We make small plastic components and are adding a paintball loader, fed by an impeller under the ball well.
We need the feed gearmotor that turns this impeller.

1. Volume: 50,000 a year. Aim for $4.00 each, bought parts and assembly included, tooling apart.
2. Our presses run tools that open in one direction, without side actions. Assembly is by hand, with no shimming.
3. It drops into a standard servo bay: opening 42 x 20.5 mm, four M3 screws with washers on a 48 x 10 mm pattern. Room is 58 mm long above the ledge and 28 mm deep below it, with a notch for leads at the shaft end.
4. The shaft axis stands upright, 10 mm from the bay's centre.
5. The impeller weighs 10 g. Its D socket takes a 6 mm shaft, 5.5 mm across the flat, from 11.5 to 17.5 mm above the ledge. We need 4 mm of full engagement. A central 2.2 mm thread-forming screw holds it.
6. It has six pockets. Its soft arms reach 27.5 mm, push at socket height, and bend at about 0.25 N m per radian.
7. Feed at least 16 balls a second against 0.03 N m of drag, in bursts of about 10 s.
8. Push against a jam with 0.152 N m, and bear that load.
9. Supply: 12 V, at most 2.4 W while feeding. Survive a 15 s stall; our board then switches off.
10. Our board has four 0.64 mm square posts at 2.54 mm pitch, with power on the outer two. The user must be able to reverse the direction there. Free lead: at least 40 mm.
11. Electrical noise must not upset the board's ball sensor.
12. Mass: 40 g at most, as it rides on top of the marker.
13. It works in damp, dusty air from 0 to 40 °C.
14. A type marking of at least 22 x 11 mm on one long side.
15. It can be opened with a hand screwdriver.

**Design reasoning**

**What the jam asks for**

Six pockets at 16 balls a second need 160 rpm. Against 0.03 N m that is only 0.5 W at the shaft. The jam is the harder case: 0.152 N m, at which one arm of 27.5 mm also pushes the shaft sideways with 152 / 27.5 = 5.5 N.

A brushed can motor that stands upright in a 20 mm wide case can be about 15.5 mm across. A stock one, 17 mm long, gives 15,000 rpm and 4 mN m at stall on 12 V. Direct drive is therefore 38 times too weak. A brushless motor would need a driver in the case, which the price does not invite, and it would not reverse when its plug is turned round.

A worm is the simplest reduction. At 40% efficiency it needs 0.152 / (0.004 x 0.4) = 95 : 1, which leaves 158 rpm with no load, or 15.8 balls a second. That fails before any ball drags. Planetary stages on the shaft's axis would work, but three of them mean nine planets and three carriers to put together by hand. Spur gears at 90% a mesh need about 58 : 1 over four meshes, with four toothed pieces besides the motor pinion.

Could three meshes do it? Each would need 3.74 : 1. An 11-tooth pinion then wants a 42-tooth wheel, and a case 17.6 mm wide inside limits that to module 0.4. The last mesh would carry 152 / 8.4 = 18 N on these small teeth. At the same face width that is a third more stress than 20 N on the module 0.6 that four meshes allow, and plastic teeth have no such reserve. So there are four meshes: 13:51, 12:36, 12:26 and 11:25, together 57.95 : 1.

**Folding the train over the motor**

The motor stands at one end, 10.4 mm from the case's centre, and the output 10 mm the other way. One pin between them carries the first and third gears. A second pin stands directly over the motor and carries the second gear. That gear has to sit on top of the motor pinion, so I make it a hat over a small hood in the gear deck; the hood also holds the pin. A window in the hood lets the first gear reach the pinion.

Module grows with torque: 0.3, 0.4, 0.5 and 0.6, on faces of 1.2, 1.5, 2.2 and 3.8 mm. The last mesh carries 152 / 7.5 = 20 N. The moulded pinions have a positive profile shift to thicken their feet. I estimate up to 44 MPa at a tooth root during stall, and a quarter of that in running; this is to be tested.

Cut metal gears would mean four machined pieces in every unit. At $4.00 I mould them and buy only the brass motor pinion, a stock piece. Nylon and acetal alternate along the train, so that no teeth run on their like: nylon first gear, acetal second, nylon third, acetal output. Nylon swells in damp air, which matters most in the finest mesh, so the first wheel is moulded 0.035 mm small on its radius.

The centre pin is 1.5 mm hardened steel. The third gear's two tooth loads, 20 and 11 N, push it the same way. Taken as 32 N in the middle of a 10 mm span, that is 80 N mm, or 240 MPa. A plastic post that thin would not bear this.

**Holding the output shaft**

The impeller hangs above the case, so one short bearing would let the shaft tilt. I hold the output gear at two levels: on a 3 mm steel stub pin inside its wheel, and in a plastic bushing under the roof. Their middles are about 6 mm apart, and the impeller pushes 5.6 mm above the upper one. With the tooth load, the bushing sees at most about 13 N, or 13 / (6 x 2.4) = 0.9 MPa, and the stub about 29 N, or 2.4 MPa. At 259 rpm a ball bearing would buy nothing.

Wheel and shaft are one acetal moulding. A steel shaft would need an insert and a ground flat. In the D socket, 152 N mm acts at about 1.1 mm, giving 138 N on 1.66 x 4.9 mm, or 17 MPa on average and 34 MPa at the flat's edge. Acetal yields at about 65 MPa, so it bears that.

**A case from tools that open one way**

A die-cast aluminium case is stiffer, but the three case pieces come to about 12 g in glass-filled nylon and would be 24 g in aluminium. That lifts the unit from 35 to 47 g, over the limit. Nylon with 30% glass also suits the presses we have.

The case splits into a bottom cover, a middle case with the deck, and a top cover with the mounting ears. Each draws along the shaft's axis. The ear holes are open outward, the lead notch opens at the middle case's rim, and the screw ways are cored from both ends. Walls are mostly 1.2 mm. Lips 0.8 mm high locate the parts and hinder dust.

Four 2 x 28 mm thread-forming screws run from below through two pieces into the third, so one set of screws closes everything. They reach 6.6 mm into the top cover's pilots, points included.

The motor's front boss is centred in the deck with 0.03 mm of play, and ribs guide the can. Glue keeps it from turning. Two small crush tips on the bottom cover press it up against the deck, taking up the length tolerance without shims.

**Leads, plug and marking**

Two 28 AWG leads run along the bottom cover and leave through a rubber grommet at the shaft end. A rubber moulder makes that, as its lead holes need a slide. The leads end in the outer ways of a bought four-way crimp housing without a key; turning it round reverses the motor. A 100 nF capacitor sits across the motor's tabs. The marking is a die-cut film label on the middle case.

**Putting it together**

The leads get their grommet and plug first, then are soldered to the motor. The pins go into the middle case, the motor in from below. The gears stack from above: first, second, output, third. This order matters, because each later wheel overlaps one already in place. The top cover follows with its bushing pressed in, then grommet, bottom cover, screws and label. Teeth, pins and journal are greased. A key on the bottom cover strikes the motor if the cover is turned end for end.

**Check against the brief**

- Price: not costed, so the $4.00 is open until parts and assembly are priced. Moulded gears, the one-piece output and stock bought parts serve it.
- Tools and assembly: met for our mouldings, which all draw along the shaft's axis, and nothing is shimmed.
- Bay: met. The case is 20.1 mm wide over the label; the grommet reaches 20.75 mm from centre, where the opening allows 21. The unit is 52.4 mm over the ears and 24.9 mm deep below the ledge. The M3 screws have at least 0.25 mm beside them in the open slots.
- Shaft: met. It is 10 mm from centre, the boss ends 0.4 mm under the impeller, 4.9 mm of full flat engages, and a 1.7 mm pilot takes the screw.
- Feed rate: met by calculation. Even at 0.038 N m it makes 194 rpm, 19 balls a second.
- Jam torque: 0.004 x 57.95 x 0.9⁴ = 0.152 N m by calculation, with nothing to spare. At 40 °C the copper has 8% more resistance, which leaves 0.141 N m: missed. The ratio must rise, for which the feed rate has room. The torque is then to be tested, since the 0.9 a mesh must also cover friction in the bearings. So are the teeth, but damp nylon yields at about 45 MPa, and lower at 40 °C. At 44 MPa nothing is in hand, and the nylon gears need wider faces or a stronger grade.
- Power: with about 0.06 A idle, a quarter of stall torque draws 0.195 A, or 2.3 W; to be tested.
- Stall: 7.2 W for 15 s is 108 J. In a 4.5 g rotor that is about 50 K; to be tested.
- Plug and reversal: met, with four ways at 2.54 mm pitch and contacts for 0.64 mm posts in the outer two. Free lead: met, over 42 mm.
- Noise: to be tested.
- Mass: 35 g estimated, to be weighed.
- Damp, dust and temperature: to be tested.
- Marking: met, 24.8 x 12.3 mm.
- Opening: met with four cross-recess screws, though threads in plastic bear only a few openings.

Some weak spots stay open. There is no clutch. The rotor's swing, about 35 mJ at 194 rpm, alone winds a soft arm to √(2 x 0.25 x 0.035) = 0.13 N m. With the motor still pulling, a sudden jam can briefly pass 0.152 N m, which is to be tested, and a rigid stop of the bare shaft at full speed would damage teeth. The peak must be worked out, and a slip clutch or stronger teeth added to suit. There is no thermal cut-out, so the board must end a stall. The shaft has no seal, and paint from a broken ball can creep in through the 0.4 mm gap around it; a seal or slinger has to be added there.

design.py (build123d, millimetres) builds the pieces and their assembly, and ends with product, the parts list, where each made piece names the folder of its shop programs. Its other words: bodies: what moves as one, the first standing still; joins: how the copies of a body hold; joints: a tree, each at 0 in the pose drawn; couples: gears, screws, belts and cables; cables: drawn only; order: each copy with the way it comes from, and how far; show: about six seconds of the product at work; part_of: the larger machine; yearly: how many are made in a year; spec: the ratings, loads, sizes and flows of such a product; drives: what moves each axis; tools: tool points with their payload.

FILE: design.py
"""Feed gearmotor of a paintball loader: a brushed motor and a 58 : 1 spur train in a three-part servo case."""

from math import acos, copysign, cos, pi, radians, sin, tan
from typing import NamedTuple

from build123d import *


# ---------------------------------------------------------------- case
CASE_L, CASE_W, CORNER_R = 40, 20, 1.2
BOTTOM_L, BOTTOM_H = 39.6, 4.7
MIDDLE_H = 17.7
TOP_L, TOP_H = 40.8, 11.8
DRAFT = 0.5  # degrees
SEAM_BREAK = 0.15
WALL = 1.2
LIP_L, LIP_W, LIP_T, LIP_H, LIP_PLAY, LIP_LEAD = 38.5, 18.5, 0.7, 0.8, 0.2, 0.3  # the lips that locate the three parts
RIB_T, BRACE_H, INSIDE_R = 1, 5, 0.4  # ribs and inside corners
REST_L, REST_GAP, CRUSH_TIP_D, MOTOR_CRUSH = 2.2, 0.35, 0.3, 0.15  # the bottom cover's ribs and crush tips under the motor
KEY_H = 9  # the bottom cover's key, above the floor

# Four thread-forming screws 2 x 28 enter from below, their heads in the relieved corners.
SCREW_X, SCREW_Y, RELIEF_R, RELIEF_H = 17.5, 7.5, 2.1, 1.8
SCREW_D, SCREW_L, SCREW_HEAD_D, SCREW_HEAD_H = 2, 28, 3.8, 1.66
POST_R, SCREW_HOLE_D, PILOT_D = 2.2, 2.25, 1.75
PILOT_DEPTHS = {-1: 8.6, 1: 9.6}  # cored up to the roof's wall at the motor end and at the shaft end

# Roof, boss and ears. The open holes take M3 screws with washers on the standard servo's 48 x 10 pattern.
BEVELS = {-1: (3.5, 2.4), 1: (1.9, 1.7)}  # length and drop at the motor end and at the shaft end
EDGE_R = 0.7
BOSS_FOOT_D, BOSS_TOP_D, BOSS_H, BOSS_HOLE_D, BOSS_BLEND = 12.4, 10, 1.8, 6.8, 0.6
EAR_SPAN, EAR_RISE, EAR_T, EAR_R = 52.4, 2.5, 2.2, 1.2
EAR_PITCH_X, EAR_PITCH_Y, EAR_HOLE_D, EAR_SLOT_W = 48.8, 10.6, 5.2, 4.1
GUSSET_T, GUSSET_H = 0.8, 2.6
TOP_END_WALL = 1.5

LABEL_L, LABEL_H, LABEL_R, LABEL_X, LABEL_Z, FILM_T = 24.8, 12.3, 1.6, -1.2, 15, 0.1


# ---------------------------------------------------------------- gear train
class Teeth(NamedTuple):
    count: int
    module: float
    shift: float
    backlash: float

    @property
    def pitch_r(self):
        return self.count * self.module / 2

    @property
    def tip_r(self):
        return self.pitch_r + (1 + self.shift) * self.module

    @property
    def root_r(self):
        return self.pitch_r - (1.25 - self.shift) * self.module


def mesh(pinion, wheel, module, centres, shift, backlash):
    """A pinion with its profile shift, and the wheel whose own shift makes up the distance between their centres."""
    both_shifts = centres / module - (pinion + wheel) / 2
    return Teeth(pinion, module, shift, backlash), Teeth(wheel, module, both_shifts - shift, backlash)


# Each mesh keeps a contact ratio over 1.15 with all its play used up and the centres 0.05 too far apart.
PRESSURE_ANGLE, PIN_CENTRES, OUTPUT_CENTRES = 20, 9.6, 10.8
SWELL_ROOM = 0.035  # gear 1's nylon wheel is moulded smaller by this on its radius, and swells into its fine mesh in damp air
MOTOR_PINION, WHEEL_1 = mesh(13, 51, 0.3, PIN_CENTRES - SWELL_ROOM, shift=0, backlash=0.06)
PINION_1, WHEEL_2 = mesh(12, 36, 0.4, PIN_CENTRES, shift=0.3, backlash=0.08)
PINION_2, WHEEL_3 = mesh(12, 26, 0.5, PIN_CENTRES, shift=0.3, backlash=0.1)
PINION_3, OUTPUT_WHEEL = mesh(11, 25, 0.6, OUTPUT_CENTRES, shift=0.25, backlash=0.1)
STAGES = [w.count / p.count for p, w in ((MOTOR_PINION, WHEEL_1), (PINION_1, WHEEL_2), (PINION_2, WHEEL_3), (PINION_3, OUTPUT_WHEEL))]
RATIO = STAGES[0] * STAGES[1] * STAGES[2] * STAGES[3]

OUTPUT_X = 10
CENTRE_X = OUTPUT_X - OUTPUT_CENTRES
MOTOR_X = CENTRE_X - PIN_CENTRES

FACE_1, FACE_2, FACE_3, FACE_OUT = 1.2, 1.5, 2.2, 3.8  # face widths of the wheels
GEAR_GAP, END_FLOAT = 0.6, 0.2  # the hubs stop a floating gear 0.4 short of its neighbour's teeth
DECK_GAP, LEAD_IN = 0.3, 0.3
RUN_PLAY, STUB_PLAY, JOURNAL_PLAY = 0.05, 0.1, 0.12  # gears on their pins, output on its stub and in its bushing
PIN_D, CENTRE_PIN_L, END_PIN_L, STUB_D, STUB_L = 1.5, 16, 9, 3, 10  # hardened and ground dowels
PIN_PRESS, SEAT_PLAY = 0.01, 0.02  # the gear pins are tight in the middle case, their tops and the stub slip in, and all are shut in at both ends
PIN_ROOM, STUB_ROOM, STUB_SEAT = 0.15, 0.4, 5.3  # room over the pins' ends, and the stub's depth in its stand
PIN_L_LIMITS = " +0/-0.2"  # the gear pins are never over length, so that the roof doesn't bear on their ends
HUB_D, PIN_BOSS_D, END_SOCKET_D = 3.6, 3.9, 3.2
PINION_3_H, PINION_2_H = FACE_OUT + GEAR_GAP, FACE_3 + GEAR_GAP
HAT_D, HAT_ROOM_D = 9.8, 7.8  # gear 2 is a hat that covers the hood
DISH_DEPTH, RIM_T, WEB_T = 0.7, 1.6, 1.5
PINION_L, PINION_PRESS = 2, 0.02
GATE_POCKETS, GATE_POCKET_D, GATE_POCKET_DEPTH = 3, 2, 0.4  # under gear 1
GATE_CIRCLE_R = PINION_1.tip_r

SHAFT_D, SHAFT_OUT, SHAFT_TIP_R = 6, 6.3, 1
SHAFT_HOLE_D = 1.7  # pilot for the impeller's 2.2 thread-forming screw
SHAFT_HOLE_DEPTH, FLAT_DEPTH, FLAT_L = 6, 0.5, 6  # the flat drives the impeller's D socket
COLLAR_D, OUTPUT_HUB_D, SHAFT_CORE_D = 7, 5.8, 2.1
BUSH_D, BUSH_H, BUSH_CEILING = 8.6, 2.4, 1
BUSH_PLAY, BUSH_PRESS, CRUSH_RIBS, CRUSH_W = 0.25, 0.1, 12, 0.6  # its body clears the seat, its ribs are tight in it
BUSH_CLOSURE = 0.8 * BUSH_PRESS  # the bore is moulded larger by as much as it closes when the bushing is pressed in

# ---------------------------------------------------------------- deck and motor
DECK_DROP, DECK_T, HOOD_D, HOOD_ROOM_H, HOOD_CAP_T, HOOD_H = 1.2, 1, 7, 2.3, 1, 5.1
STAND_D, HOOD_CLEAR, STAND_CLEAR, SOCKET_SKIN = 6, 0.2, 0.3, 0.7
MOTOR_D, MOTOR_L, MOTOR_SHAFT_D, MOTOR_BOSS_D, MOTOR_BOSS_H = 15.5, 17, 1.5, 4.8, 0.8
MOTOR_PLAY, MOTOR_RIB_H, MOTOR_HOLE_D, MOTOR_HOLE_Y, PIP_D, PIP_H = 0.2, 12, 1.4, 5, 1.1, 0.8
MOTOR_END_T, AIR_GAP, ARMATURE_D, ARMATURE_L, COMMUTATOR_D = 1.5, 0.3, 10, 8.5, 3.2
SHAFT_TAIL = 0.2  # stands out of the rear bearing, for a flat anvil when the pinion is pressed on
HOOD_BORE_D = MOTOR_BOSS_D + 0.03  # centres the motor
TAB_Y, TAB_W, TAB_T, TAB_L = 4.5, 1.8, 0.3, 1.6
MOTOR_RPM, MOTOR_STALL, MESH_EFFICIENCY = 15000, 0.004, 0.9  # at 12 V, N m

# ---------------------------------------------------------------- harness
LEAD_D = 1.2  # PVC on 28 AWG
LEAD_PITCH, NOTCH_W, NOTCH_H, GROMMET_SQUEEZE = 2, 5, 2.5, 0.6
FLANGE, FLANGE_IN_T, FLANGE_OUT_T = 0.6, 1, 0.7  # the grommet's flanges
GROMMET_NECK = WALL + 0.1
CAP_D, CAP_T, CAP_OFFSET, CAP_WIRE_D = 4, 2, 10.5, 0.5
PLUG_WAYS, PLUG_PITCH = 4, 2.54  # a housing of 0.4 x 0.6 x 0.1 inch for 0.64 square posts on the 0.1 inch grid
PLUG_W, PLUG_L, PLUG_T = PLUG_WAYS * PLUG_PITCH, 6 * PLUG_PITCH, PLUG_PITCH
NOSE_BEVEL_L, NOSE_BEVEL_T = 1, 0.65
CAVITY_W, MOUTH_W, NOSE_T, WINDOW_L, TONGUE_W, TONGUE_L, BARB_H, BARB_L = 1.9, 1, 1, 7, 1.2, 4.5, 0.4, 1.5
POST_W, CONTACT_W, CONTACT_BOX_L, CONTACT_L, CRIMP_D, CRIMP_L = 0.64, 1.8, 5.5, 12, 1.4, 2
CRIMP_Y = (CRIMP_D - CONTACT_W) / 2
PLUG_X, PLUG_Y, PLUG_TURN = 44.5, 24.7, (-35, 31, -3)
RED_RUN = [(22.5, 2.7, 5), (21.5, 7.4, 3.1), (21.9, 10.7, 3.8), (28.6, 15.1, 2.9), (32.3, 20.5, 6.6), (34.9, 22, 6.3), (38.2, 21.5, 5.2), (42.3, 20.4, 3.4), (45.5, 21.9, 0.9)]
WHITE_RUN = [(25.2, 5.6, 9.1), (26.5, 8.6, 8.9), (27.5, 15.2, 4.4), (33.3, 22.2, 3.8), (37.1, 20.2, 3.5), (37.5, 15.8, 7.1), (36.4, 17, 10.2), (35.8, 20.9, 10.3), (38.5, 24.6, 4)]

# ---------------------------------------------------------------- levels above the floor
MIDDLE_Z = BOTTOM_H
TOP_Z = MIDDLE_Z + MIDDLE_H
ROOF_Z = TOP_Z + TOP_H
TIP_Z = ROOF_Z + BOSS_H + SHAFT_OUT
DECK_Z = TOP_Z - DECK_DROP
MOTOR_Z = DECK_Z - DECK_T
PINION_Z = DECK_Z
GEAR_1_Z = DECK_Z + DECK_GAP
GEAR_2_Z = GEAR_1_Z + FACE_1 + GEAR_GAP
GEAR_3_Z = GEAR_2_Z + FACE_2 + GEAR_GAP
OUTPUT_Z = GEAR_3_Z
GEARS_TOP_Z = GEAR_3_Z + PINION_3_H + FACE_3
BUSH_Z = ROOF_Z + BOSS_H - BUSH_CEILING - BUSH_H
PINS_TOP_Z = ROOF_Z - SOCKET_SKIN - PIN_ROOM
STUB_Z = OUTPUT_Z - STUB_SEAT
LEAD_Z = MIDDLE_Z + NOTCH_H / 2
SOLDER_Z = MOTOR_Z - MOTOR_L - TAB_L / 2

SLOPE = tan(radians(DRAFT))
UP = (Align.CENTER, Align.CENTER, Align.MIN)
DOWN = (Align.CENTER, Align.CENTER, Align.MAX)


# ---------------------------------------------------------------- shared sketches and features
def level(z):
    return Plane.XY.offset(z)


def corners(grow=0):
    """The four screw places, moved outward by grow."""
    return GridLocations(2 * (SCREW_X + grow), 2 * (SCREW_Y + grow), 2, 2)


def drafted_block(length, width, radius, z, height):
    """A block with its root at z; it narrows upward, or downward if height is negative."""
    with BuildPart() as block:
        with BuildSketch(level(z)) as outline:
            Rectangle(length, width)
            if radius:
                fillet(outline.vertices(), radius)
        extrude(amount=height)
        draft(block.faces().sort_by(Axis.Z)[1:-1], level(z), copysign(DRAFT, height))
    return block.part


def room(length, width, z, depth, less=None):
    """The inside of a case part between its four screw posts, from its mouth at z upward, or downward if depth is negative."""
    with BuildPart() as inside:
        add(drafted_block(length, width, 0, z, depth))
        post = drafted_block(4 * POST_R, 4 * POST_R, POST_R, z + depth, -depth)
        with corners(POST_R):
            add(post, mode=Mode.SUBTRACT)
        if less:
            add(less, mode=Mode.SUBTRACT)
        floor = inside.faces().sort_by(Axis.Z)[-1 if depth > 0 else 0]
        fillet([e for e in floor.edges().filter_by(Axis.X) if e.length > length / 2], INSIDE_R)
    return inside.part


def round_corners(part, *rings):
    """Fillets the circular edges of a round piece that lie nearest to each (diameter, z)."""
    for d, z in rings:
        circles = part.edges().filter_by(GeomType.CIRCLE).filter_by(lambda e: e.is_closed)
        fillet(min(circles, key=lambda e: abs(2 * e.radius - d) + abs(e.arc_center.Z - z)), INSIDE_R)


def gear_outline(teeth, turn=0):
    """Involute teeth with round roots; the first is turned by so many pitches from +x."""
    angle = radians(PRESSURE_ANGLE)
    base_r = teeth.pitch_r * cos(angle)
    foot_r = max(base_r, teeth.root_r + 0.25 * teeth.module)
    flank_r = (foot_r, (foot_r + teeth.tip_r) / 2, teeth.tip_r)
    pitch = 2 * pi / teeth.count
    thickness = teeth.module * (pi / 2 + 2 * teeth.shift * tan(angle)) - teeth.backlash / 2

    def half_tooth(r):
        lean = acos(base_r / r)
        return thickness / (2 * teeth.pitch_r) + tan(angle) - angle - tan(lean) + lean

    def polar(r, a):
        return r * cos(a), r * sin(a)

    with BuildSketch() as outline:
        with BuildLine():
            for k in range(teeth.count):
                middle = (k + turn) * pitch
                rising = [polar(r, middle - half_tooth(r)) for r in flank_r]
                falling = [polar(r, middle + half_tooth(r)) for r in reversed(flank_r)]
                ThreePointArc(*rising)
                Line(rising[-1], falling[0])
                ThreePointArc(*falling)
                ThreePointArc(falling[-1], polar(teeth.root_r, middle + pitch / 2), polar(foot_r, middle + pitch - half_tooth(foot_r)))
        make_face()
    return outline.sketch


def drafted_round(at, d, height, mode=Mode.ADD, lean=DRAFT):
    """A boss or cored hole, d across at its root; it narrows upward, or downward if height is negative."""
    tip_r = d / 2 - abs(height) * tan(radians(lean))
    with Locations(Location(at, (0 if height > 0 else 180, 0, 0))):
        Cone(d / 2, tip_r, abs(height), align=UP, mode=mode)


def seat(at, d, depth):
    """A straight bore with a lead-in at its mouth; it runs upward, or downward if depth is negative."""
    with Locations(Location(at, (0 if depth > 0 else 180, 0, 0))):
        Cylinder(d / 2, abs(depth), align=UP, mode=Mode.SUBTRACT)
        Cone(d / 2 + LEAD_IN, d / 2, LEAD_IN, align=UP, mode=Mode.SUBTRACT)


def cored_hole(at, d, depth):
    """A drafted hole that runs upward, with a lead-in at its mouth."""
    drafted_round(at, d, depth, Mode.SUBTRACT)
    drafted_round(at, d + 2 * LEAD_IN, 2 * LEAD_IN, Mode.SUBTRACT, lean=45)


def lip(z):
    """The spigot on top of a case part, which enters the rebate of the next."""
    with BuildPart() as spigot:
        with BuildSketch(level(z)):
            RectangleRounded(LIP_L, LIP_W, CORNER_R)
        extrude(amount=LIP_H)
        chamfer(spigot.edges().group_by(Axis.Z)[-1], LIP_LEAD)
    return spigot.part


def rebate():
    """The recess under a case part for the lip of the one below."""
    with BuildPart() as recess:
        with BuildSketch():
            RectangleRounded(LIP_L + LIP_PLAY, LIP_W + LIP_PLAY, CORNER_R)
        extrude(amount=LIP_H)
    return recess.part


# ---------------------------------------------------------------- case pieces
def make_bottom_cover():
    """Shallow tray with four relieved corners; z = 0 is its underside."""
    rim, step_r, rest_top = BOTTOM_H + LIP_H, RELIEF_R + WALL, MOTOR_Z - MOTOR_L - REST_GAP
    room_l, room_w = LIP_L - 2 * LIP_T, LIP_W - 2 * LIP_T
    with BuildPart() as cover:
        add(drafted_block(BOTTOM_L, CASE_W, CORNER_R, BOTTOM_H, -BOTTOM_H))
        chamfer(cover.edges().group_by(Axis.Z)[-1], SEAM_BREAK)
        add(lip(BOTTOM_H))
        relief = drafted_block(4 * RELIEF_R, 4 * RELIEF_R, RELIEF_R, 0, RELIEF_H)
        with corners(RELIEF_R):
            add(relief, mode=Mode.SUBTRACT)

        # Inside, with a step over each relief that keeps the wall even
        with BuildPart(mode=Mode.SUBTRACT):
            add(room(room_l, room_w, rim, WALL - rim))
            step = drafted_block(4 * step_r, 4 * step_r, step_r, 0, RELIEF_H + WALL)
            with corners(step_r):
                add(step, mode=Mode.SUBTRACT)

        # Two ribs with crush tips bear on the can's rim, so that the case screws hold the motor up against the deck
        with Locations((MOTOR_X, 0, WALL)), GridLocations(0, room_w - REST_L, 1, 2):
            Box(RIB_T, REST_L + INSIDE_R, rest_top - WALL, align=UP)
        with Locations((MOTOR_X, 0, rest_top)), GridLocations(0, MOTOR_D - RIB_T, 1, 2):
            Cone(0.4 * RIB_T, CRUSH_TIP_D / 2, REST_GAP + MOTOR_CRUSH, align=UP)

        # Key: turned end for end, the cover stands on the motor with it, 5.8 short of shut
        key = drafted_block(WALL, REST_L, 0, WALL, KEY_H - WALL)
        with Locations((-MOTOR_X, (room_w - REST_L) / 2 + KEY_H * SLOPE)):
            add(key)
        chamfer(cover.edges().group_by(Axis.Z)[-1], LEAD_IN)

        # The lip is left out under the grommet
        with Locations((CASE_L / 2, 0, BOTTOM_H)):
            Box(4 * WALL, NOTCH_W + 2 * (FLANGE + LEAD_IN), LIP_H, align=UP, mode=Mode.SUBTRACT)

        for place in corners():
            drafted_round(place.position + (0, 0, rim), SCREW_HOLE_D + 0.1, -rim, Mode.SUBTRACT)
    return cover.part


def make_middle_case():
    """Motor room under a gear deck; z = 0 is its lower rim."""
    deck, ceiling, rim = DECK_Z - MIDDLE_Z, MOTOR_Z - MIDDLE_Z, MIDDLE_H + LIP_H
    stand_top, stub_floor = OUTPUT_Z - MIDDLE_Z, STUB_Z - MIDDLE_Z
    centre_floor, end_floor = PINS_TOP_Z - CENTRE_PIN_L - MIDDLE_Z, PINS_TOP_Z - END_PIN_L - MIDDLE_Z
    room_l, room_w = CASE_L - 2 * WALL, CASE_W - 2 * WALL
    pocket_r = (MOTOR_D + MOTOR_PLAY) / 2
    rib_l, centre_boss_d = (CASE_W - WALL) / 2 - pocket_r, PIN_D + 1.8 * RIB_T
    spine_from, spine_to = MOTOR_X + pocket_r + RIB_T / 2, (CASE_L - WALL) / 2
    with BuildPart() as case:
        add(drafted_block(CASE_L, CASE_W, CORNER_R, 0, MIDDLE_H))
        chamfer(case.edges().group_by(Axis.Z)[0], SEAM_BREAK)
        add(lip(MIDDLE_H))
        add(rebate(), mode=Mode.SUBTRACT)
        add(room(room_l, room_w, 0, ceiling), mode=Mode.SUBTRACT)
        add(room(LIP_L - 2 * LIP_T, LIP_W - 2 * LIP_T, rim, deck - rim), mode=Mode.SUBTRACT)

        # Motor pocket: a cross wall and three ribs, with lead-ins, and a pip that clocks the motor
        with BuildPart():
            cross_wall = drafted_block(RIB_T, CASE_W - WALL, 0, ceiling, -MOTOR_RIB_H)
            rib = drafted_block(rib_l, RIB_T, 0, ceiling, -MOTOR_RIB_H)
            with Locations((MOTOR_X + pocket_r + RIB_T / 2, 0)):
                add(cross_wall)
            with Locations((MOTOR_X, 0)), PolarLocations(pocket_r + rib_l / 2, 3, start_angle=90, angular_range=270):
                add(rib)
            with Locations((MOTOR_X, 0, ceiling - MOTOR_RIB_H)):
                Cone(pocket_r + INSIDE_R, MOTOR_D / 2, WALL, align=UP, mode=Mode.SUBTRACT)
        with Locations((MOTOR_X, MOTOR_HOLE_Y, ceiling)):
            Cone(0.4 * PIP_D, PIP_D / 2, PIP_H, align=DOWN)

        # Under the deck: bosses for the centre pin and the stub pin, and a cross of ribs that takes side loads on the shaft
        with BuildSketch(level(ceiling)):
            with Locations((CENTRE_X, 0)):
                Circle(centre_boss_d / 2)
                Rectangle(WALL, centre_boss_d, align=(Align.MAX, Align.CENTER))
        extrude(amount=centre_floor - WALL - ceiling)
        drafted_round((OUTPUT_X, 0, ceiling), STAND_D, stub_floor - WALL - ceiling)
        spine = drafted_block(spine_to - spine_from, RIB_T, 0, ceiling, -BRACE_H)
        brace = drafted_block(RIB_T, CASE_W - WALL, 0, ceiling, -BRACE_H)
        with Locations(((spine_from + spine_to) / 2, 0)):
            add(spine)
        with Locations((OUTPUT_X, 0)):
            add(brace)

        # On the deck: the hood over the motor pinion and the output's stand, both cut back for gear 1
        gear_1_way = 2 * (WHEEL_1.tip_r + SWELL_ROOM + HOOD_H * SLOPE)
        with BuildPart():
            drafted_round((MOTOR_X, 0, deck), HOOD_D, HOOD_ROOM_H + HOOD_CAP_T)
            drafted_round((MOTOR_X, 0, deck), PIN_BOSS_D, HOOD_H)
            drafted_round((CENTRE_X, 0, deck + HOOD_H), gear_1_way + 2 * HOOD_CLEAR, -HOOD_H, Mode.SUBTRACT)
        with BuildPart():
            drafted_round((OUTPUT_X, 0, deck), STAND_D, stand_top - deck)
            drafted_round((CENTRE_X, 0, deck + HOOD_H), gear_1_way + 2 * STAND_CLEAR, -HOOD_H, Mode.SUBTRACT)
        drafted_round((CENTRE_X, 0, deck), HUB_D, DECK_GAP)
        cored_hole((MOTOR_X, 0, ceiling), HOOD_BORE_D, DECK_T + HOOD_ROOM_H)
        seat((MOTOR_X, 0, deck + HOOD_H), PIN_D - PIN_PRESS, end_floor - deck - HOOD_H)
        seat((CENTRE_X, 0, deck + DECK_GAP), PIN_D - PIN_PRESS, centre_floor - deck - DECK_GAP)
        seat((OUTPUT_X, 0, stand_top), STUB_D + SEAT_PLAY, stub_floor - stand_top)

        # Screw ways, cored from both ends
        mouth_d = SCREW_HOLE_D + rim * SLOPE
        for place in corners():
            drafted_round(place.position, mouth_d, rim / 2, Mode.SUBTRACT)
            drafted_round(place.position + (0, 0, rim), mouth_d, -rim / 2, Mode.SUBTRACT)

        # Notch for the grommet
        with Locations((CASE_L / 2, 0, 0)):
            Box(4 * WALL, NOTCH_W, NOTCH_H, align=UP, mode=Mode.SUBTRACT)
    return case.part


def bevel_cuts(drop=0):
    """What the two bevels take off the top cover; lowered by drop, they shape its inside."""
    with BuildPart() as cuts:
        with BuildSketch(Plane.XZ):
            for side, (length, fall) in BEVELS.items():
                x, z = side * (TOP_L / 2 - length), TOP_H - drop * (1 + (fall / length) ** 2) ** 0.5
                with BuildLine():
                    Polyline((x - side * length, z + fall), (x + 2 * side * length, z - 2 * fall), (x + 2 * side * length, z + fall), close=True)
                make_face()
        extrude(amount=CASE_W, both=True)
    return cuts.part


def make_top_cover():
    """Gear cover with bevelled roof, shaft boss and two ears; z = 0 is its lower rim."""
    ear_top, ceiling = EAR_RISE + EAR_T, TOP_H - WALL
    over_gears, bush_mouth = GEARS_TOP_Z + END_FLOAT - TOP_Z, BUSH_Z - TOP_Z
    with BuildPart() as cover:
        # Hull: drafted above the ears' undersides, with an upright skirt below
        add(drafted_block(TOP_L, CASE_W, 0, EAR_RISE, TOP_H - EAR_RISE))
        add(bevel_cuts(), mode=Mode.SUBTRACT)
        fillet([e for e in cover.edges() if abs(e.center().Y) > CASE_W / 4 and e.center().Z > EAR_RISE + 1], EDGE_R)
        extrude(cover.faces().sort_by(Axis.Z)[0], amount=EAR_RISE)

        # Ears, flush with the long walls, with a gusset along each edge
        with BuildPart():
            add(drafted_block(EAR_SPAN, CASE_W, EAR_R, EAR_RISE, EAR_T + GUSSET_H))
            with BuildSketch(Plane.XZ):
                with Locations((0, ear_top)):
                    Polygon((TOP_L / 2 - EDGE_R / 2, GUSSET_H), (EAR_SPAN / 2 - EAR_R / 2, 0), (EAR_SPAN, 0), (EAR_SPAN, GUSSET_H), align=None)
                mirror(about=Plane.YZ)
            extrude(amount=CASE_W, both=True, mode=Mode.SUBTRACT)
            with Locations((0, 0, ear_top)):
                Box(EAR_SPAN, CASE_W - 2 * GUSSET_T, GUSSET_H, align=UP, mode=Mode.SUBTRACT)
            with GridLocations(EAR_PITCH_X, EAR_PITCH_Y, 2, 2):
                Cylinder(EAR_HOLE_D / 2, TOP_H, align=UP, mode=Mode.SUBTRACT)
            with GridLocations(EAR_SPAN, EAR_PITCH_Y, 2, 2):
                Box(EAR_SPAN - EAR_PITCH_X, EAR_SLOT_W, TOP_H, align=UP, mode=Mode.SUBTRACT)

        # Conical boss, blended into the roof
        with Locations((OUTPUT_X, 0, TOP_H)):
            Cone(BOSS_FOOT_D / 2, BOSS_TOP_D / 2, BOSS_H, align=UP)
        rings = cover.edges().filter_by(GeomType.CIRCLE).filter_by(lambda e: e.radius > BOSS_HOLE_D / 2).sort_by(Axis.Z)
        fillet(rings[-2], BOSS_BLEND)

        # Inside, with the bushing's seat and the two pin sockets
        add(room(TOP_L - 2 * TOP_END_WALL, CASE_W - 2 * WALL, 0, ceiling, less=bevel_cuts(WALL)), mode=Mode.SUBTRACT)
        add(rebate(), mode=Mode.SUBTRACT)
        drafted_round((OUTPUT_X, 0, ceiling), BUSH_D + 2 * WALL, bush_mouth - ceiling)
        seat((OUTPUT_X, 0, bush_mouth), BUSH_D, BUSH_H)
        with Locations((OUTPUT_X, 0, TOP_H)):
            Cylinder(BOSS_HOLE_D / 2, BOSS_H, align=UP, mode=Mode.SUBTRACT)
        for x, socket_d, socket_mouth in ((MOTOR_X, END_SOCKET_D, over_gears), (CENTRE_X, PIN_BOSS_D, over_gears - DISH_DEPTH)):
            drafted_round((x, 0, ceiling), socket_d, socket_mouth - ceiling)
            seat((x, 0, socket_mouth), PIN_D + SEAT_PLAY, TOP_H - SOCKET_SKIN - socket_mouth)
        for place in corners():
            cored_hole(place.position + (0, 0, LIP_H), PILOT_D, PILOT_DEPTHS[copysign(1, place.position.X)])
    return cover.part


# ---------------------------------------------------------------- gears and bushing
def make_gear_1():
    """Flat wheel with its pinion on top, low on the centre pin"""
    height = GEAR_3_Z - GEAR_1_Z
    with BuildPart() as gear:
        extrude(gear_outline(WHEEL_1), amount=FACE_1)
        extrude(gear_outline(PINION_1), amount=height - GEAR_GAP)
        Cylinder(HUB_D / 2, height, align=UP)
        seat((0, 0, 0), PIN_D + RUN_PLAY, height)
        # Pockets keep the stubs of the gates off the deck
        for place in PolarLocations(GATE_CIRCLE_R, GATE_POCKETS):
            drafted_round(place.position, GATE_POCKET_D, GATE_POCKET_DEPTH, Mode.SUBTRACT, lean=20)
    return gear.part


def make_gear_2():
    """Hat-shaped wheel over the hood with its pinion on top, on the end pin"""
    height = GEARS_TOP_Z - GEAR_2_Z
    crown, hub_foot = height - PINION_2_H, DECK_Z + HOOD_H - GEAR_2_Z
    with BuildPart() as gear:
        extrude(gear_outline(WHEEL_2, turn=0.5), amount=FACE_2)
        drafted_round((0, 0, FACE_2), HAT_D, crown - FACE_2)
        extrude(level(crown) * gear_outline(PINION_2), amount=PINION_2_H)
        drafted_round((0, 0, 0), HAT_ROOM_D, crown - WALL, Mode.SUBTRACT)
        drafted_round((0, 0, crown - WALL), HUB_D, hub_foot - crown + WALL)
        round_corners(gear, (HAT_D, FACE_2), (HAT_ROOM_D, crown - WALL))
        seat((0, 0, hub_foot), PIN_D + RUN_PLAY, height - hub_foot)
    return gear.part


def make_gear_3():
    """Dished wheel with its pinion underneath, high on the centre pin; the cover's socket reaches into the dish"""
    height, dish_d = PINION_3_H + FACE_3, 2 * (WHEEL_3.root_r - RIM_T)
    with BuildPart() as gear:
        extrude(gear_outline(PINION_3), amount=PINION_3_H)
        extrude(level(PINION_3_H) * gear_outline(WHEEL_3, turn=0.5), amount=FACE_3)
        drafted_round((0, 0, height), dish_d, -DISH_DEPTH, Mode.SUBTRACT, lean=30)
        round_corners(gear, (dish_d - DISH_DEPTH, height - DISH_DEPTH))
        seat((0, 0, 0), PIN_D + RUN_PLAY, height)
    return gear.part


def make_output_gear():
    """Last wheel and output shaft in one, with no stop lug; z = 0 is its underside."""
    height, collar, journal = TIP_Z - OUTPUT_Z, BUSH_Z - END_FLOAT - OUTPUT_Z, BUSH_Z + BUSH_H - OUTPUT_Z
    bore_depth = STUB_L - STUB_SEAT + STUB_ROOM
    recess, rim_d = (FACE_OUT - WEB_T) / 2, 2 * (OUTPUT_WHEEL.root_r - RIM_T)
    with BuildPart() as gear:
        # Wheel with its web in the middle, hub and thrust collar
        extrude(gear_outline(OUTPUT_WHEEL), amount=FACE_OUT)
        drafted_round((0, 0, 0), rim_d, recess, Mode.SUBTRACT, lean=10)
        drafted_round((0, 0, FACE_OUT), rim_d, -recess, Mode.SUBTRACT, lean=10)
        drafted_round((0, 0, recess), OUTPUT_HUB_D, -recess, lean=10)
        drafted_round((0, 0, FACE_OUT - recess), COLLAR_D, collar - FACE_OUT + recess)
        round_corners(gear, (rim_d, recess), (OUTPUT_HUB_D, recess), (rim_d, FACE_OUT - recess), (COLLAR_D, FACE_OUT - recess))

        # Journal and shaft
        with Locations((0, 0, collar)):
            Cylinder(SHAFT_D / 2, journal - collar, align=UP)
        drafted_round((0, 0, journal), SHAFT_D, height - journal)
        fillet(gear.edges().sort_by(Axis.Z)[-1], SHAFT_TIP_R)
        with Locations(Location((0, SHAFT_D / 2 - FLAT_DEPTH, height - FLAT_L), (DRAFT, 0, 0))):
            Box(SHAFT_D, 1, FLAT_L + 1, align=(Align.CENTER, Align.MIN, Align.MIN), mode=Mode.SUBTRACT)
        seat((0, 0, height), SHAFT_HOLE_D, -SHAFT_HOLE_DEPTH)

        # Bore for the stub pin, cored on up the shaft
        seat((0, 0, 0), STUB_D + STUB_PLAY, bore_depth)
        drafted_round((0, 0, bore_depth), SHAFT_CORE_D, height - SHAFT_HOLE_DEPTH - WALL - bore_depth, Mode.SUBTRACT)
    return gear.part


def make_bushing():
    """Upper bearing of the output shaft, centred by crush ribs and shut in between the thrust collar and the boss"""
    with BuildPart() as bushing:
        Cylinder((BUSH_D + BUSH_PRESS) / 2, BUSH_H, align=UP)
        chamfer(bushing.edges().sort_by(Axis.Z)[-1], LEAD_IN)
        with BuildSketch():
            Circle((BUSH_D - BUSH_PLAY) / 2)
            with PolarLocations(BUSH_D / 2, CRUSH_RIBS):
                Rectangle(CRUSH_W, CRUSH_W)
        extrude(amount=BUSH_H, mode=Mode.INTERSECT)
        Cylinder((SHAFT_D + JOURNAL_PLAY + BUSH_CLOSURE) / 2, BUSH_H, align=UP, mode=Mode.SUBTRACT)
    return bushing.part


# ---------------------------------------------------------------- grommet and label
def make_grommet():
    """Grips both leads, squeezed between notch and bottom cover; x = 0 is the middle of the wall"""
    height = NOTCH_H + GROMMET_SQUEEZE
    with BuildPart() as grommet:
        with BuildSketch():
            with Locations((-(GROMMET_NECK + FLANGE_IN_T) / 2, 0)):
                RectangleRounded(FLANGE_IN_T, NOTCH_W + 2 * FLANGE, 0.3)
            with Locations(((GROMMET_NECK + FLANGE_OUT_T) / 2, 0)):
                RectangleRounded(FLANGE_OUT_T, NOTCH_W + 2 * FLANGE, 0.3)
        extrude(amount=height + FLANGE)
        Box(GROMMET_NECK, NOTCH_W, height, align=UP)
        with BuildSketch(Plane.YZ):
            with Locations((0, height / 2)), GridLocations(LEAD_PITCH, 0, 2, 1):
                Circle(LEAD_D / 2)
        extrude(amount=3, both=True, mode=Mode.SUBTRACT)
    return grommet.part


def make_label():
    """Self-adhesive type label."""
    with BuildPart() as label:
        with BuildSketch():
            RectangleRounded(LABEL_L, LABEL_H, LABEL_R)
        extrude(amount=FILM_T)
    return label.part


# ---------------------------------------------------------------- bought parts
def make_motor():
    """Can with magnets, bearings, end cap and two tabs; z = 0 is its front face"""
    with BuildPart() as motor:
        Cylinder(MOTOR_D / 2, MOTOR_L, align=DOWN)
        fillet(motor.edges().sort_by(Axis.Z)[-1], 0.6)
        with Locations((0, 0, -MOTOR_L - MOTOR_BOSS_H)):
            Cylinder(MOTOR_BOSS_D / 2, MOTOR_L + 2 * MOTOR_BOSS_H, align=UP)
        with Locations((0, 0, -MOTOR_L)), GridLocations(0, 2 * TAB_Y, 1, 2):
            Box(TAB_W, TAB_T, TAB_L, align=DOWN)
        with GridLocations(0, 2 * MOTOR_HOLE_Y, 1, 2):
            Cylinder(MOTOR_HOLE_D / 2, 1, align=DOWN, mode=Mode.SUBTRACT)
        with Locations((0, 0, -MOTOR_END_T)):
            Cylinder(ARMATURE_D / 2 + AIR_GAP, MOTOR_L - 2 * MOTOR_END_T, align=DOWN, mode=Mode.SUBTRACT)
        Cylinder(MOTOR_SHAFT_D / 2 + 0.02, 3 * MOTOR_L, mode=Mode.SUBTRACT)
    return motor.part


def make_motor_rotor():
    """Shaft, three-pole armature and commutator"""
    shaft_out = PINION_Z + PINION_L - MOTOR_Z
    with BuildPart() as rotor:
        with BuildSketch(level(-2 * MOTOR_END_T)):
            Circle(ARMATURE_D / 2)
            with PolarLocations(ARMATURE_D / 2, 3):
                Rectangle(4, 1.2, mode=Mode.SUBTRACT)
        extrude(amount=-ARMATURE_L)
        with Locations((0, 0, -MOTOR_L / 2)):
            Cylinder(COMMUTATOR_D / 2, MOTOR_L - 2 * MOTOR_END_T - MOTOR_PLAY)
        with Locations((0, 0, shaft_out)):
            Cylinder(MOTOR_SHAFT_D / 2, shaft_out + MOTOR_L + MOTOR_BOSS_H + SHAFT_TAIL, align=DOWN)
        chamfer(rotor.edges().sort_by(Axis.Z)[-1], 0.1)
    return rotor.part


def make_motor_pinion():
    """Stock brass pinion for a 1.5 motor shaft, with unshifted teeth"""
    with BuildPart() as pinion:
        extrude(gear_outline(MOTOR_PINION), amount=PINION_L)
        seat((0, 0, 0), MOTOR_SHAFT_D - PINION_PRESS, PINION_L)
    return pinion.part


def make_capacitor():
    """Ceramic disc beside the can, its legs bent to the inner faces of the motor's tabs; the origin lies between the tabs"""
    leg_y = TAB_Y - (TAB_T + CAP_WIRE_D) / 2
    with BuildPart() as capacitor:
        with Locations((CAP_OFFSET, 0, 0)):
            Cylinder(CAP_D / 2, CAP_T)
        fillet(capacitor.edges().filter_by(GeomType.CIRCLE), 0.7)
        for side in (1, -1):
            with BuildLine() as leg:
                FilletPolyline((CAP_OFFSET, side), (CAP_OFFSET, side * leg_y), (-TAB_W / 2, side * leg_y), radius=1.2)
            with BuildSketch(Plane(leg.line @ 0, z_dir=leg.line % 0)):
                Circle(CAP_WIRE_D / 2)
            sweep(path=leg.line)
    return capacitor.part


def make_plug():
    """Four-way crimp housing with a bevelled nose; it fits the loader's header either way round. z = 0 is the leads' end."""
    latch_z = PLUG_L - NOSE_T - CONTACT_BOX_L - 0.1
    with BuildPart() as plug:
        Box(PLUG_W, PLUG_T, PLUG_L, align=UP)
        nose = plug.faces().sort_by(Axis.Z)[-1]
        chamfer(nose.edges().filter_by(Axis.X), NOSE_BEVEL_T, NOSE_BEVEL_L, reference=nose)
        with GridLocations(PLUG_PITCH, 0, PLUG_WAYS, 1):
            Box(CAVITY_W, CAVITY_W, PLUG_L - NOSE_T, align=UP, mode=Mode.SUBTRACT)
            Box(MOUTH_W, MOUTH_W, PLUG_L, align=UP, mode=Mode.SUBTRACT)
            # A tongue in the back wall of each way, whose barb drops behind the contact
            with Locations((0, CAVITY_W / 2, latch_z - TONGUE_L)):
                Box(CAVITY_W, PLUG_T, WINDOW_L, align=(Align.CENTER, Align.MIN, Align.MIN), mode=Mode.SUBTRACT)
                Box(TONGUE_W, (PLUG_T - CAVITY_W) / 2, TONGUE_L, align=(Align.CENTER, Align.MIN, Align.MIN))
        for way in GridLocations(PLUG_PITCH, 0, PLUG_WAYS, 1):
            with BuildSketch(Plane.YZ.offset(way.position.X)):
                with Locations((CAVITY_W / 2, latch_z)):
                    Polygon((0, 0), (-BARB_H, 0), (0, -BARB_L), align=None)
            extrude(amount=TONGUE_W / 2, both=True)
    return plug.part


def make_contact():
    """Socket contact with its crimp barrel; z = 0 is its mouth"""
    with BuildPart() as contact:
        Box(CONTACT_W, CONTACT_W, CONTACT_BOX_L, align=DOWN)
        with Locations((0, CRIMP_Y, 0)):
            Box(CRIMP_D, CRIMP_D, CONTACT_L - CRIMP_L, align=DOWN)
        with Locations((0, CRIMP_Y, CRIMP_L - CONTACT_L)):
            Cylinder(CRIMP_D / 2, CRIMP_L, align=DOWN)
            Cylinder(LEAD_D / 2, CRIMP_L, align=DOWN, mode=Mode.SUBTRACT)
        Box(POST_W, POST_W, CONTACT_BOX_L, align=DOWN, mode=Mode.SUBTRACT)
    return contact.part


def make_pin(d, length):
    """Dowel pin with chamfered ends"""
    with BuildPart() as pin:
        Cylinder(d / 2, length, align=UP)
        chamfer(pin.edges().filter_by(GeomType.CIRCLE), d / 10)
    return pin.part


def make_screw():
    """Pan-head thread-forming screw with a cross recess; the shank points to -z."""
    with BuildPart() as screw:
        with BuildSketch(Plane.XZ):
            Polygon((0, -SCREW_L), (0.2, -SCREW_L), (SCREW_D / 2, 1.6 - SCREW_L), (SCREW_D / 2, 0), (SCREW_HEAD_D / 2, 0), (SCREW_HEAD_D / 2, SCREW_HEAD_H), (0, SCREW_HEAD_H), align=None)
        revolve(axis=Axis.Z)
        fillet(screw.edges().filter_by(GeomType.CIRCLE).sort_by(Axis.Z)[-1], 0.7)
        with BuildSketch(level(SCREW_HEAD_H)):
            Rectangle(2, 0.5)
            Rectangle(0.5, 2)
        extrude(amount=-0.9, mode=Mode.SUBTRACT)
    return screw.part


# ---------------------------------------------------------------- places and leads
PLUG_LEAN = Plane(Rot(*PLUG_TURN))
PLUG_PLACE = Pos(PLUG_X, PLUG_Y, (PLUG_W * abs(PLUG_LEAN.x_dir.Z) + PLUG_T * abs(PLUG_LEAN.y_dir.Z)) / 2) * Rot(*PLUG_TURN)
OUTER_WAY = (PLUG_WAYS - 1) * PLUG_PITCH / 2
GROMMET_X = (CASE_L - WALL) / 2


def lead(side, finish, run):
    """A lead from the outer face of a motor tab, along the bottom cover, through the grommet and the points of its free run to its contact."""
    y, outward, into_plug = side * LEAD_PITCH / 2, Vector(1, 0, 0), PLUG_LEAN.z_dir
    tab_y = side * (TAB_Y + (TAB_T + LEAD_D) / 2)
    inside = [(MOTOR_X, tab_y, SOLDER_Z), (CENTRE_X, tab_y, SOLDER_Z), (GROMMET_X - 3 * FLANGE_IN_T, y, LEAD_Z)]
    mouth, crimp = ((PLUG_PLACE * Pos(side * OUTER_WAY, CRIMP_Y, z)).position for z in (0, PLUG_L - NOSE_T - CONTACT_L + CRIMP_L))
    free = Spline((CASE_L / 2 + FLANGE_OUT_T / 2, y, LEAD_Z), *run, mouth, tangents=(outward, into_plug), tangent_scalars=(1, 1))
    steps = round(free.length / (2 * LEAD_D))
    points = [(p, outward) for p in inside] + [(free @ (k / steps), free % (k / steps)) for k in range(steps + 1)] + [(crimp, into_plug)]
    return {"d": LEAD_D, "finish": finish, "through": [["case", [round(v, 2) for v in p], [round(v, 2) for v in way]] for p, way in points]}

if __name__ == "__main__":
    screw, contact = make_screw(), make_contact()
    label_y = -CASE_W / 2 + (LABEL_Z - MIDDLE_Z) * SLOPE
    assembly = Compound(children=[
        Location((0, 0, 0)) * make_bottom_cover(),  # Bottom cover-1
        Location((0, 0, MIDDLE_Z)) * make_middle_case(),  # Middle case-1
        Location((0, 0, TOP_Z)) * make_top_cover(),  # Top cover-1
        Location((OUTPUT_X, 0, OUTPUT_Z)) * make_output_gear(),  # Output gear-1
        Location((OUTPUT_X, 0, BUSH_Z)) * make_bushing(),  # Bushing-1
        Location((CENTRE_X, 0, GEAR_3_Z)) * make_gear_3(),  # Third gear-1
        Location((MOTOR_X, 0, GEAR_2_Z)) * make_gear_2(),  # Second gear-1
        Location((CENTRE_X, 0, GEAR_1_Z)) * make_gear_1(),  # First gear-1
        Location((MOTOR_X, 0, PINION_Z)) * make_motor_pinion(),  # Motor pinion-1
        Location((MOTOR_X, 0, MOTOR_Z)) * make_motor(),  # Motor-1
        Location((MOTOR_X, 0, MOTOR_Z)) * make_motor_rotor(),  # Motor rotor-1
        Location((MOTOR_X, 0, SOLDER_Z)) * make_capacitor(),  # Capacitor-1
        Location((CENTRE_X, 0, PINS_TOP_Z - CENTRE_PIN_L)) * make_pin(PIN_D, CENTRE_PIN_L),  # Centre pin-1
        Location((MOTOR_X, 0, PINS_TOP_Z - END_PIN_L)) * make_pin(PIN_D, END_PIN_L),  # End pin-1
        Location((OUTPUT_X, 0, STUB_Z)) * make_pin(STUB_D, STUB_L),  # Stub pin-1
        *[place * Location((0, 0, RELIEF_H), (180, 0, 0)) * screw for place in corners()],  # Case screw
        Location((GROMMET_X, 0, MIDDLE_Z - GROMMET_SQUEEZE / 2)) * make_grommet(),  # Grommet-1
        Location((LABEL_X, label_y, LABEL_Z), (90 - DRAFT, 0, 0)) * make_label(),  # Label-1
        PLUG_PLACE * make_plug(),  # Plug-1
        *[PLUG_PLACE * Location((side * OUTER_WAY, 0, PLUG_L - NOSE_T)) * contact for side in (1, -1)],  # Contact
    ])

CASE_FINISH, GEAR_FINISH = "#2b2d31 plastic", "#e6e7df plastic"
MOTOR_NAME = f"brushed DC motor {MOTOR_D} x {MOTOR_L}, 12 V, {MOTOR_RPM} rpm, 4 mN m and 0.6 A at stall"
PINION_NAME = f"brass motor pinion, module {MOTOR_PINION.module}, {MOTOR_PINION.count} teeth, {PINION_L} long, press fit on a {MOTOR_SHAFT_D} shaft"
STALL_TORQUE = MOTOR_STALL * RATIO * MESH_EFFICIENCY ** len(STAGES)
SCREWS = [f"Case screw-{k}" for k in range(1, 5)]


def hinge(name, x, z):
    return {"name": name, "type": "hinge", "on": "case", "moves": name, "at": [x, 0, z], "axis": [0, 0, 1]}


def dowel(d, length, limits=""):
    return {"bought": f"dowel pin {d} m6 x {length}{limits}, hardened and ground", "material": "steel", "finish": "steel", "grams": round(7.85e-3 * pi * d * d / 4 * length, 2)}


def put(copies, way, travel):
    return {"put": copies, "from": list(way), "travel": travel}


ABOVE, BELOW = (0, 0, 1), (0, 0, -1)

product = {
    "name": "Paintball loader feed gearmotor",
    "yearly": 50000,
    "part_of": "paintball loader",
    "pieces": {
        "Bottom cover": {"folder": "bottom_cover", "material": "PA6-GF30", "finish": CASE_FINISH},
        "Middle case": {"folder": "middle_case", "material": "PA6-GF30", "finish": CASE_FINISH},
        "Top cover": {"folder": "top_cover", "material": "PA6-GF30", "finish": CASE_FINISH},
        "Output gear": {"folder": "output_gear", "material": "acetal (POM)", "finish": GEAR_FINISH},
        "Bushing": {"folder": "bushing", "material": "PA6", "finish": "black plastic"},
        "Third gear": {"folder": "gear_3", "material": "PA6", "finish": GEAR_FINISH},
        "Second gear": {"folder": "gear_2", "material": "acetal (POM)", "finish": GEAR_FINISH},
        "First gear": {"folder": "gear_1", "material": "PA6", "finish": GEAR_FINISH},
        "Grommet": {"folder": "grommet", "material": "rubber NBR", "finish": "black rubber"},
        "Label": {"folder": "label", "material": "PET", "finish": "#d6dad8 plastic"},
        "Motor": {"bought": MOTOR_NAME, "material": "steel", "finish": "zinc steel", "grams": 10},
        "Motor rotor": {"bought": MOTOR_NAME, "material": "steel", "finish": "steel", "grams": 4.5},
        "Motor pinion": {"bought": PINION_NAME, "material": "brass C360", "finish": "brass", "grams": 0.17},
        "Capacitor": {"bought": "ceramic capacitor 100 nF 50 V", "material": "ceramic", "finish": "#c98a2e plastic", "grams": 0.15},
        "Centre pin": dowel(PIN_D, CENTRE_PIN_L, PIN_L_LIMITS),
        "End pin": dowel(PIN_D, END_PIN_L, PIN_L_LIMITS),
        "Stub pin": dowel(STUB_D, STUB_L),
        "Case screw": {"bought": f"TAPPING {SCREW_D}x{SCREW_L}"},
        "Plug": {"bought": "crimp housing, 4 ways, 2.54 pitch", "material": "PA6", "finish": "#1e1e22 plastic", "grams": 0.25},
        "Contact": {"bought": "crimp socket contact for 0.64 posts, 3 A", "material": "phosphor bronze", "finish": "tin", "grams": 0.08},
    },
    "bodies": {
        "case": ["Middle case-1"],
        "output": ["Output gear-1"],
        "third gear": ["Third gear-1"],
        "second gear": ["Second gear-1"],
        "first gear": ["First gear-1"],
        "rotor": ["Motor rotor-1", "Motor pinion-1"],
    },
    "joins": [
        ["Motor pinion-1", "Motor rotor-1", "press"],
        ["Bushing-1", "Top cover-1", "press"],
        ["Centre pin-1", "Middle case-1", "press"],
        ["End pin-1", "Middle case-1", "press"],
        ["Motor-1", "Middle case-1", "glue"],
        ["Capacitor-1", "Motor-1", "solder"],
        ["Label-1", "Middle case-1", "glue"],
        ["Contact-1", "Plug-1", "snap"],
        ["Contact-2", "Plug-1", "snap"],
    ],
    "joints": [
        hinge("output", OUTPUT_X, BUSH_Z),
        hinge("third gear", CENTRE_X, GEAR_3_Z),
        hinge("second gear", MOTOR_X, GEARS_TOP_Z),
        hinge("first gear", CENTRE_X, GEAR_1_Z),
        hinge("rotor", MOTOR_X, MOTOR_Z),
    ],
    "couples": [
        {"follows": "third gear", "drive": "output", "ratio": -STAGES[3], "between": ["Third gear-1", "Output gear-1"]},
        {"follows": "second gear", "drive": "third gear", "ratio": -STAGES[2], "between": ["Second gear-1", "Third gear-1"]},
        {"follows": "first gear", "drive": "second gear", "ratio": -STAGES[1], "between": ["First gear-1", "Second gear-1"]},
        {"follows": "rotor", "drive": "first gear", "ratio": -STAGES[0], "between": ["Motor pinion-1", "First gear-1"]},
    ],
    # 259 rpm unloaded and 0.15 N m at stall. At the rated quarter of that torque it makes 194 rpm, or 19 balls a second;
    # the rating is for bursts, as a full loader is empty in 10 s. The train has no clutch: it is rated for the loader's
    # impeller, whose 73 Shore A arms bend past a ball that sticks and take up the rotor's swing.
    "drives": [{"joint": "output", "by": ["Motor-1", "Motor rotor-1"], "rated": round(STALL_TORQUE / 4, 3), "peak": round(STALL_TORQUE, 3), "speed": round(6 * MOTOR_RPM / RATIO), "brake": False}],
    "tools": [{"on": "Output gear-1", "at": [OUTPUT_X, 0, TIP_Z], "payload_kg": 0.01}],
    # One rail from the loader's board (two 9 V batteries behind its toggle switch): 12 V, 0.2 A running, 0.6 A stalled
    # The board's driver feeds the motor by contact 1 and the red lead; the white lead and contact 2 return. Leads 28 AWG, contacts 3 A.
    # The capacitor lies across the motor's tabs. The light barrier and the flyback diode are the loader's; there is no brake or encoder.
    "cables": [lead(1, "#c8302c plastic", RED_RUN), lead(-1, "#e4e4d6 plastic", WHITE_RUN)],
    # Teeth, pins and journal are greased. The seated motor gets a dab of glue at the foot of each pocket rib, away from its bearings.
    # The leads are drawn through the grommet, crimped to the contacts and soldered to the tabs before the motor goes in,
    # so that grommet and plug hang on them until their steps
    "order": [
        {"put": ["Middle case-1"]},
        put(["Centre pin-1", "End pin-1", "Stub pin-1"], ABOVE, 15),
        {"group": "motor", "steps": [{"put": ["Motor-1", "Motor rotor-1"]}, put(["Motor pinion-1"], ABOVE, 6), put(["Capacitor-1"], BELOW, 6)]},
        put(["@motor"], BELOW, 25),
        put(["First gear-1"], ABOVE, 15),
        put(["Second gear-1"], ABOVE, 15),
        put(["Output gear-1"], ABOVE, 15),
        put(["Third gear-1"], ABOVE, 20),
        {"group": "cover", "steps": [{"put": ["Top cover-1"]}, put(["Bushing-1"], BELOW, 15)]},
        put(["@cover"], ABOVE, 25),
        put(["Grommet-1"], BELOW, 8),
        put(["Bottom cover-1"], BELOW, 10),
        put(SCREWS, BELOW, 30),
        put(["Label-1"], (0, -1, 0), 10),
        {"group": "plug", "steps": [{"put": ["Plug-1"]}, put(["Contact-1", "Contact-2"], -PLUG_LEAN.z_dir, 16)]},
        put(["@plug"], ABOVE, 15),
    ],
    "show": [
        {"move": {"output": 360}, "seconds": 2.5},
        {"move": {"output": 360}, "seconds": 0.5},
        {"move": {"output": 1080}, "seconds": 3, "steady": True},
    ],
    "spec": {
        "grams": 35,
        "volts": 12,
        "watts": 2.4,
        "loads": [{"joint": "output", "newton_metres": round(STALL_TORQUE, 3)}],
    },
}
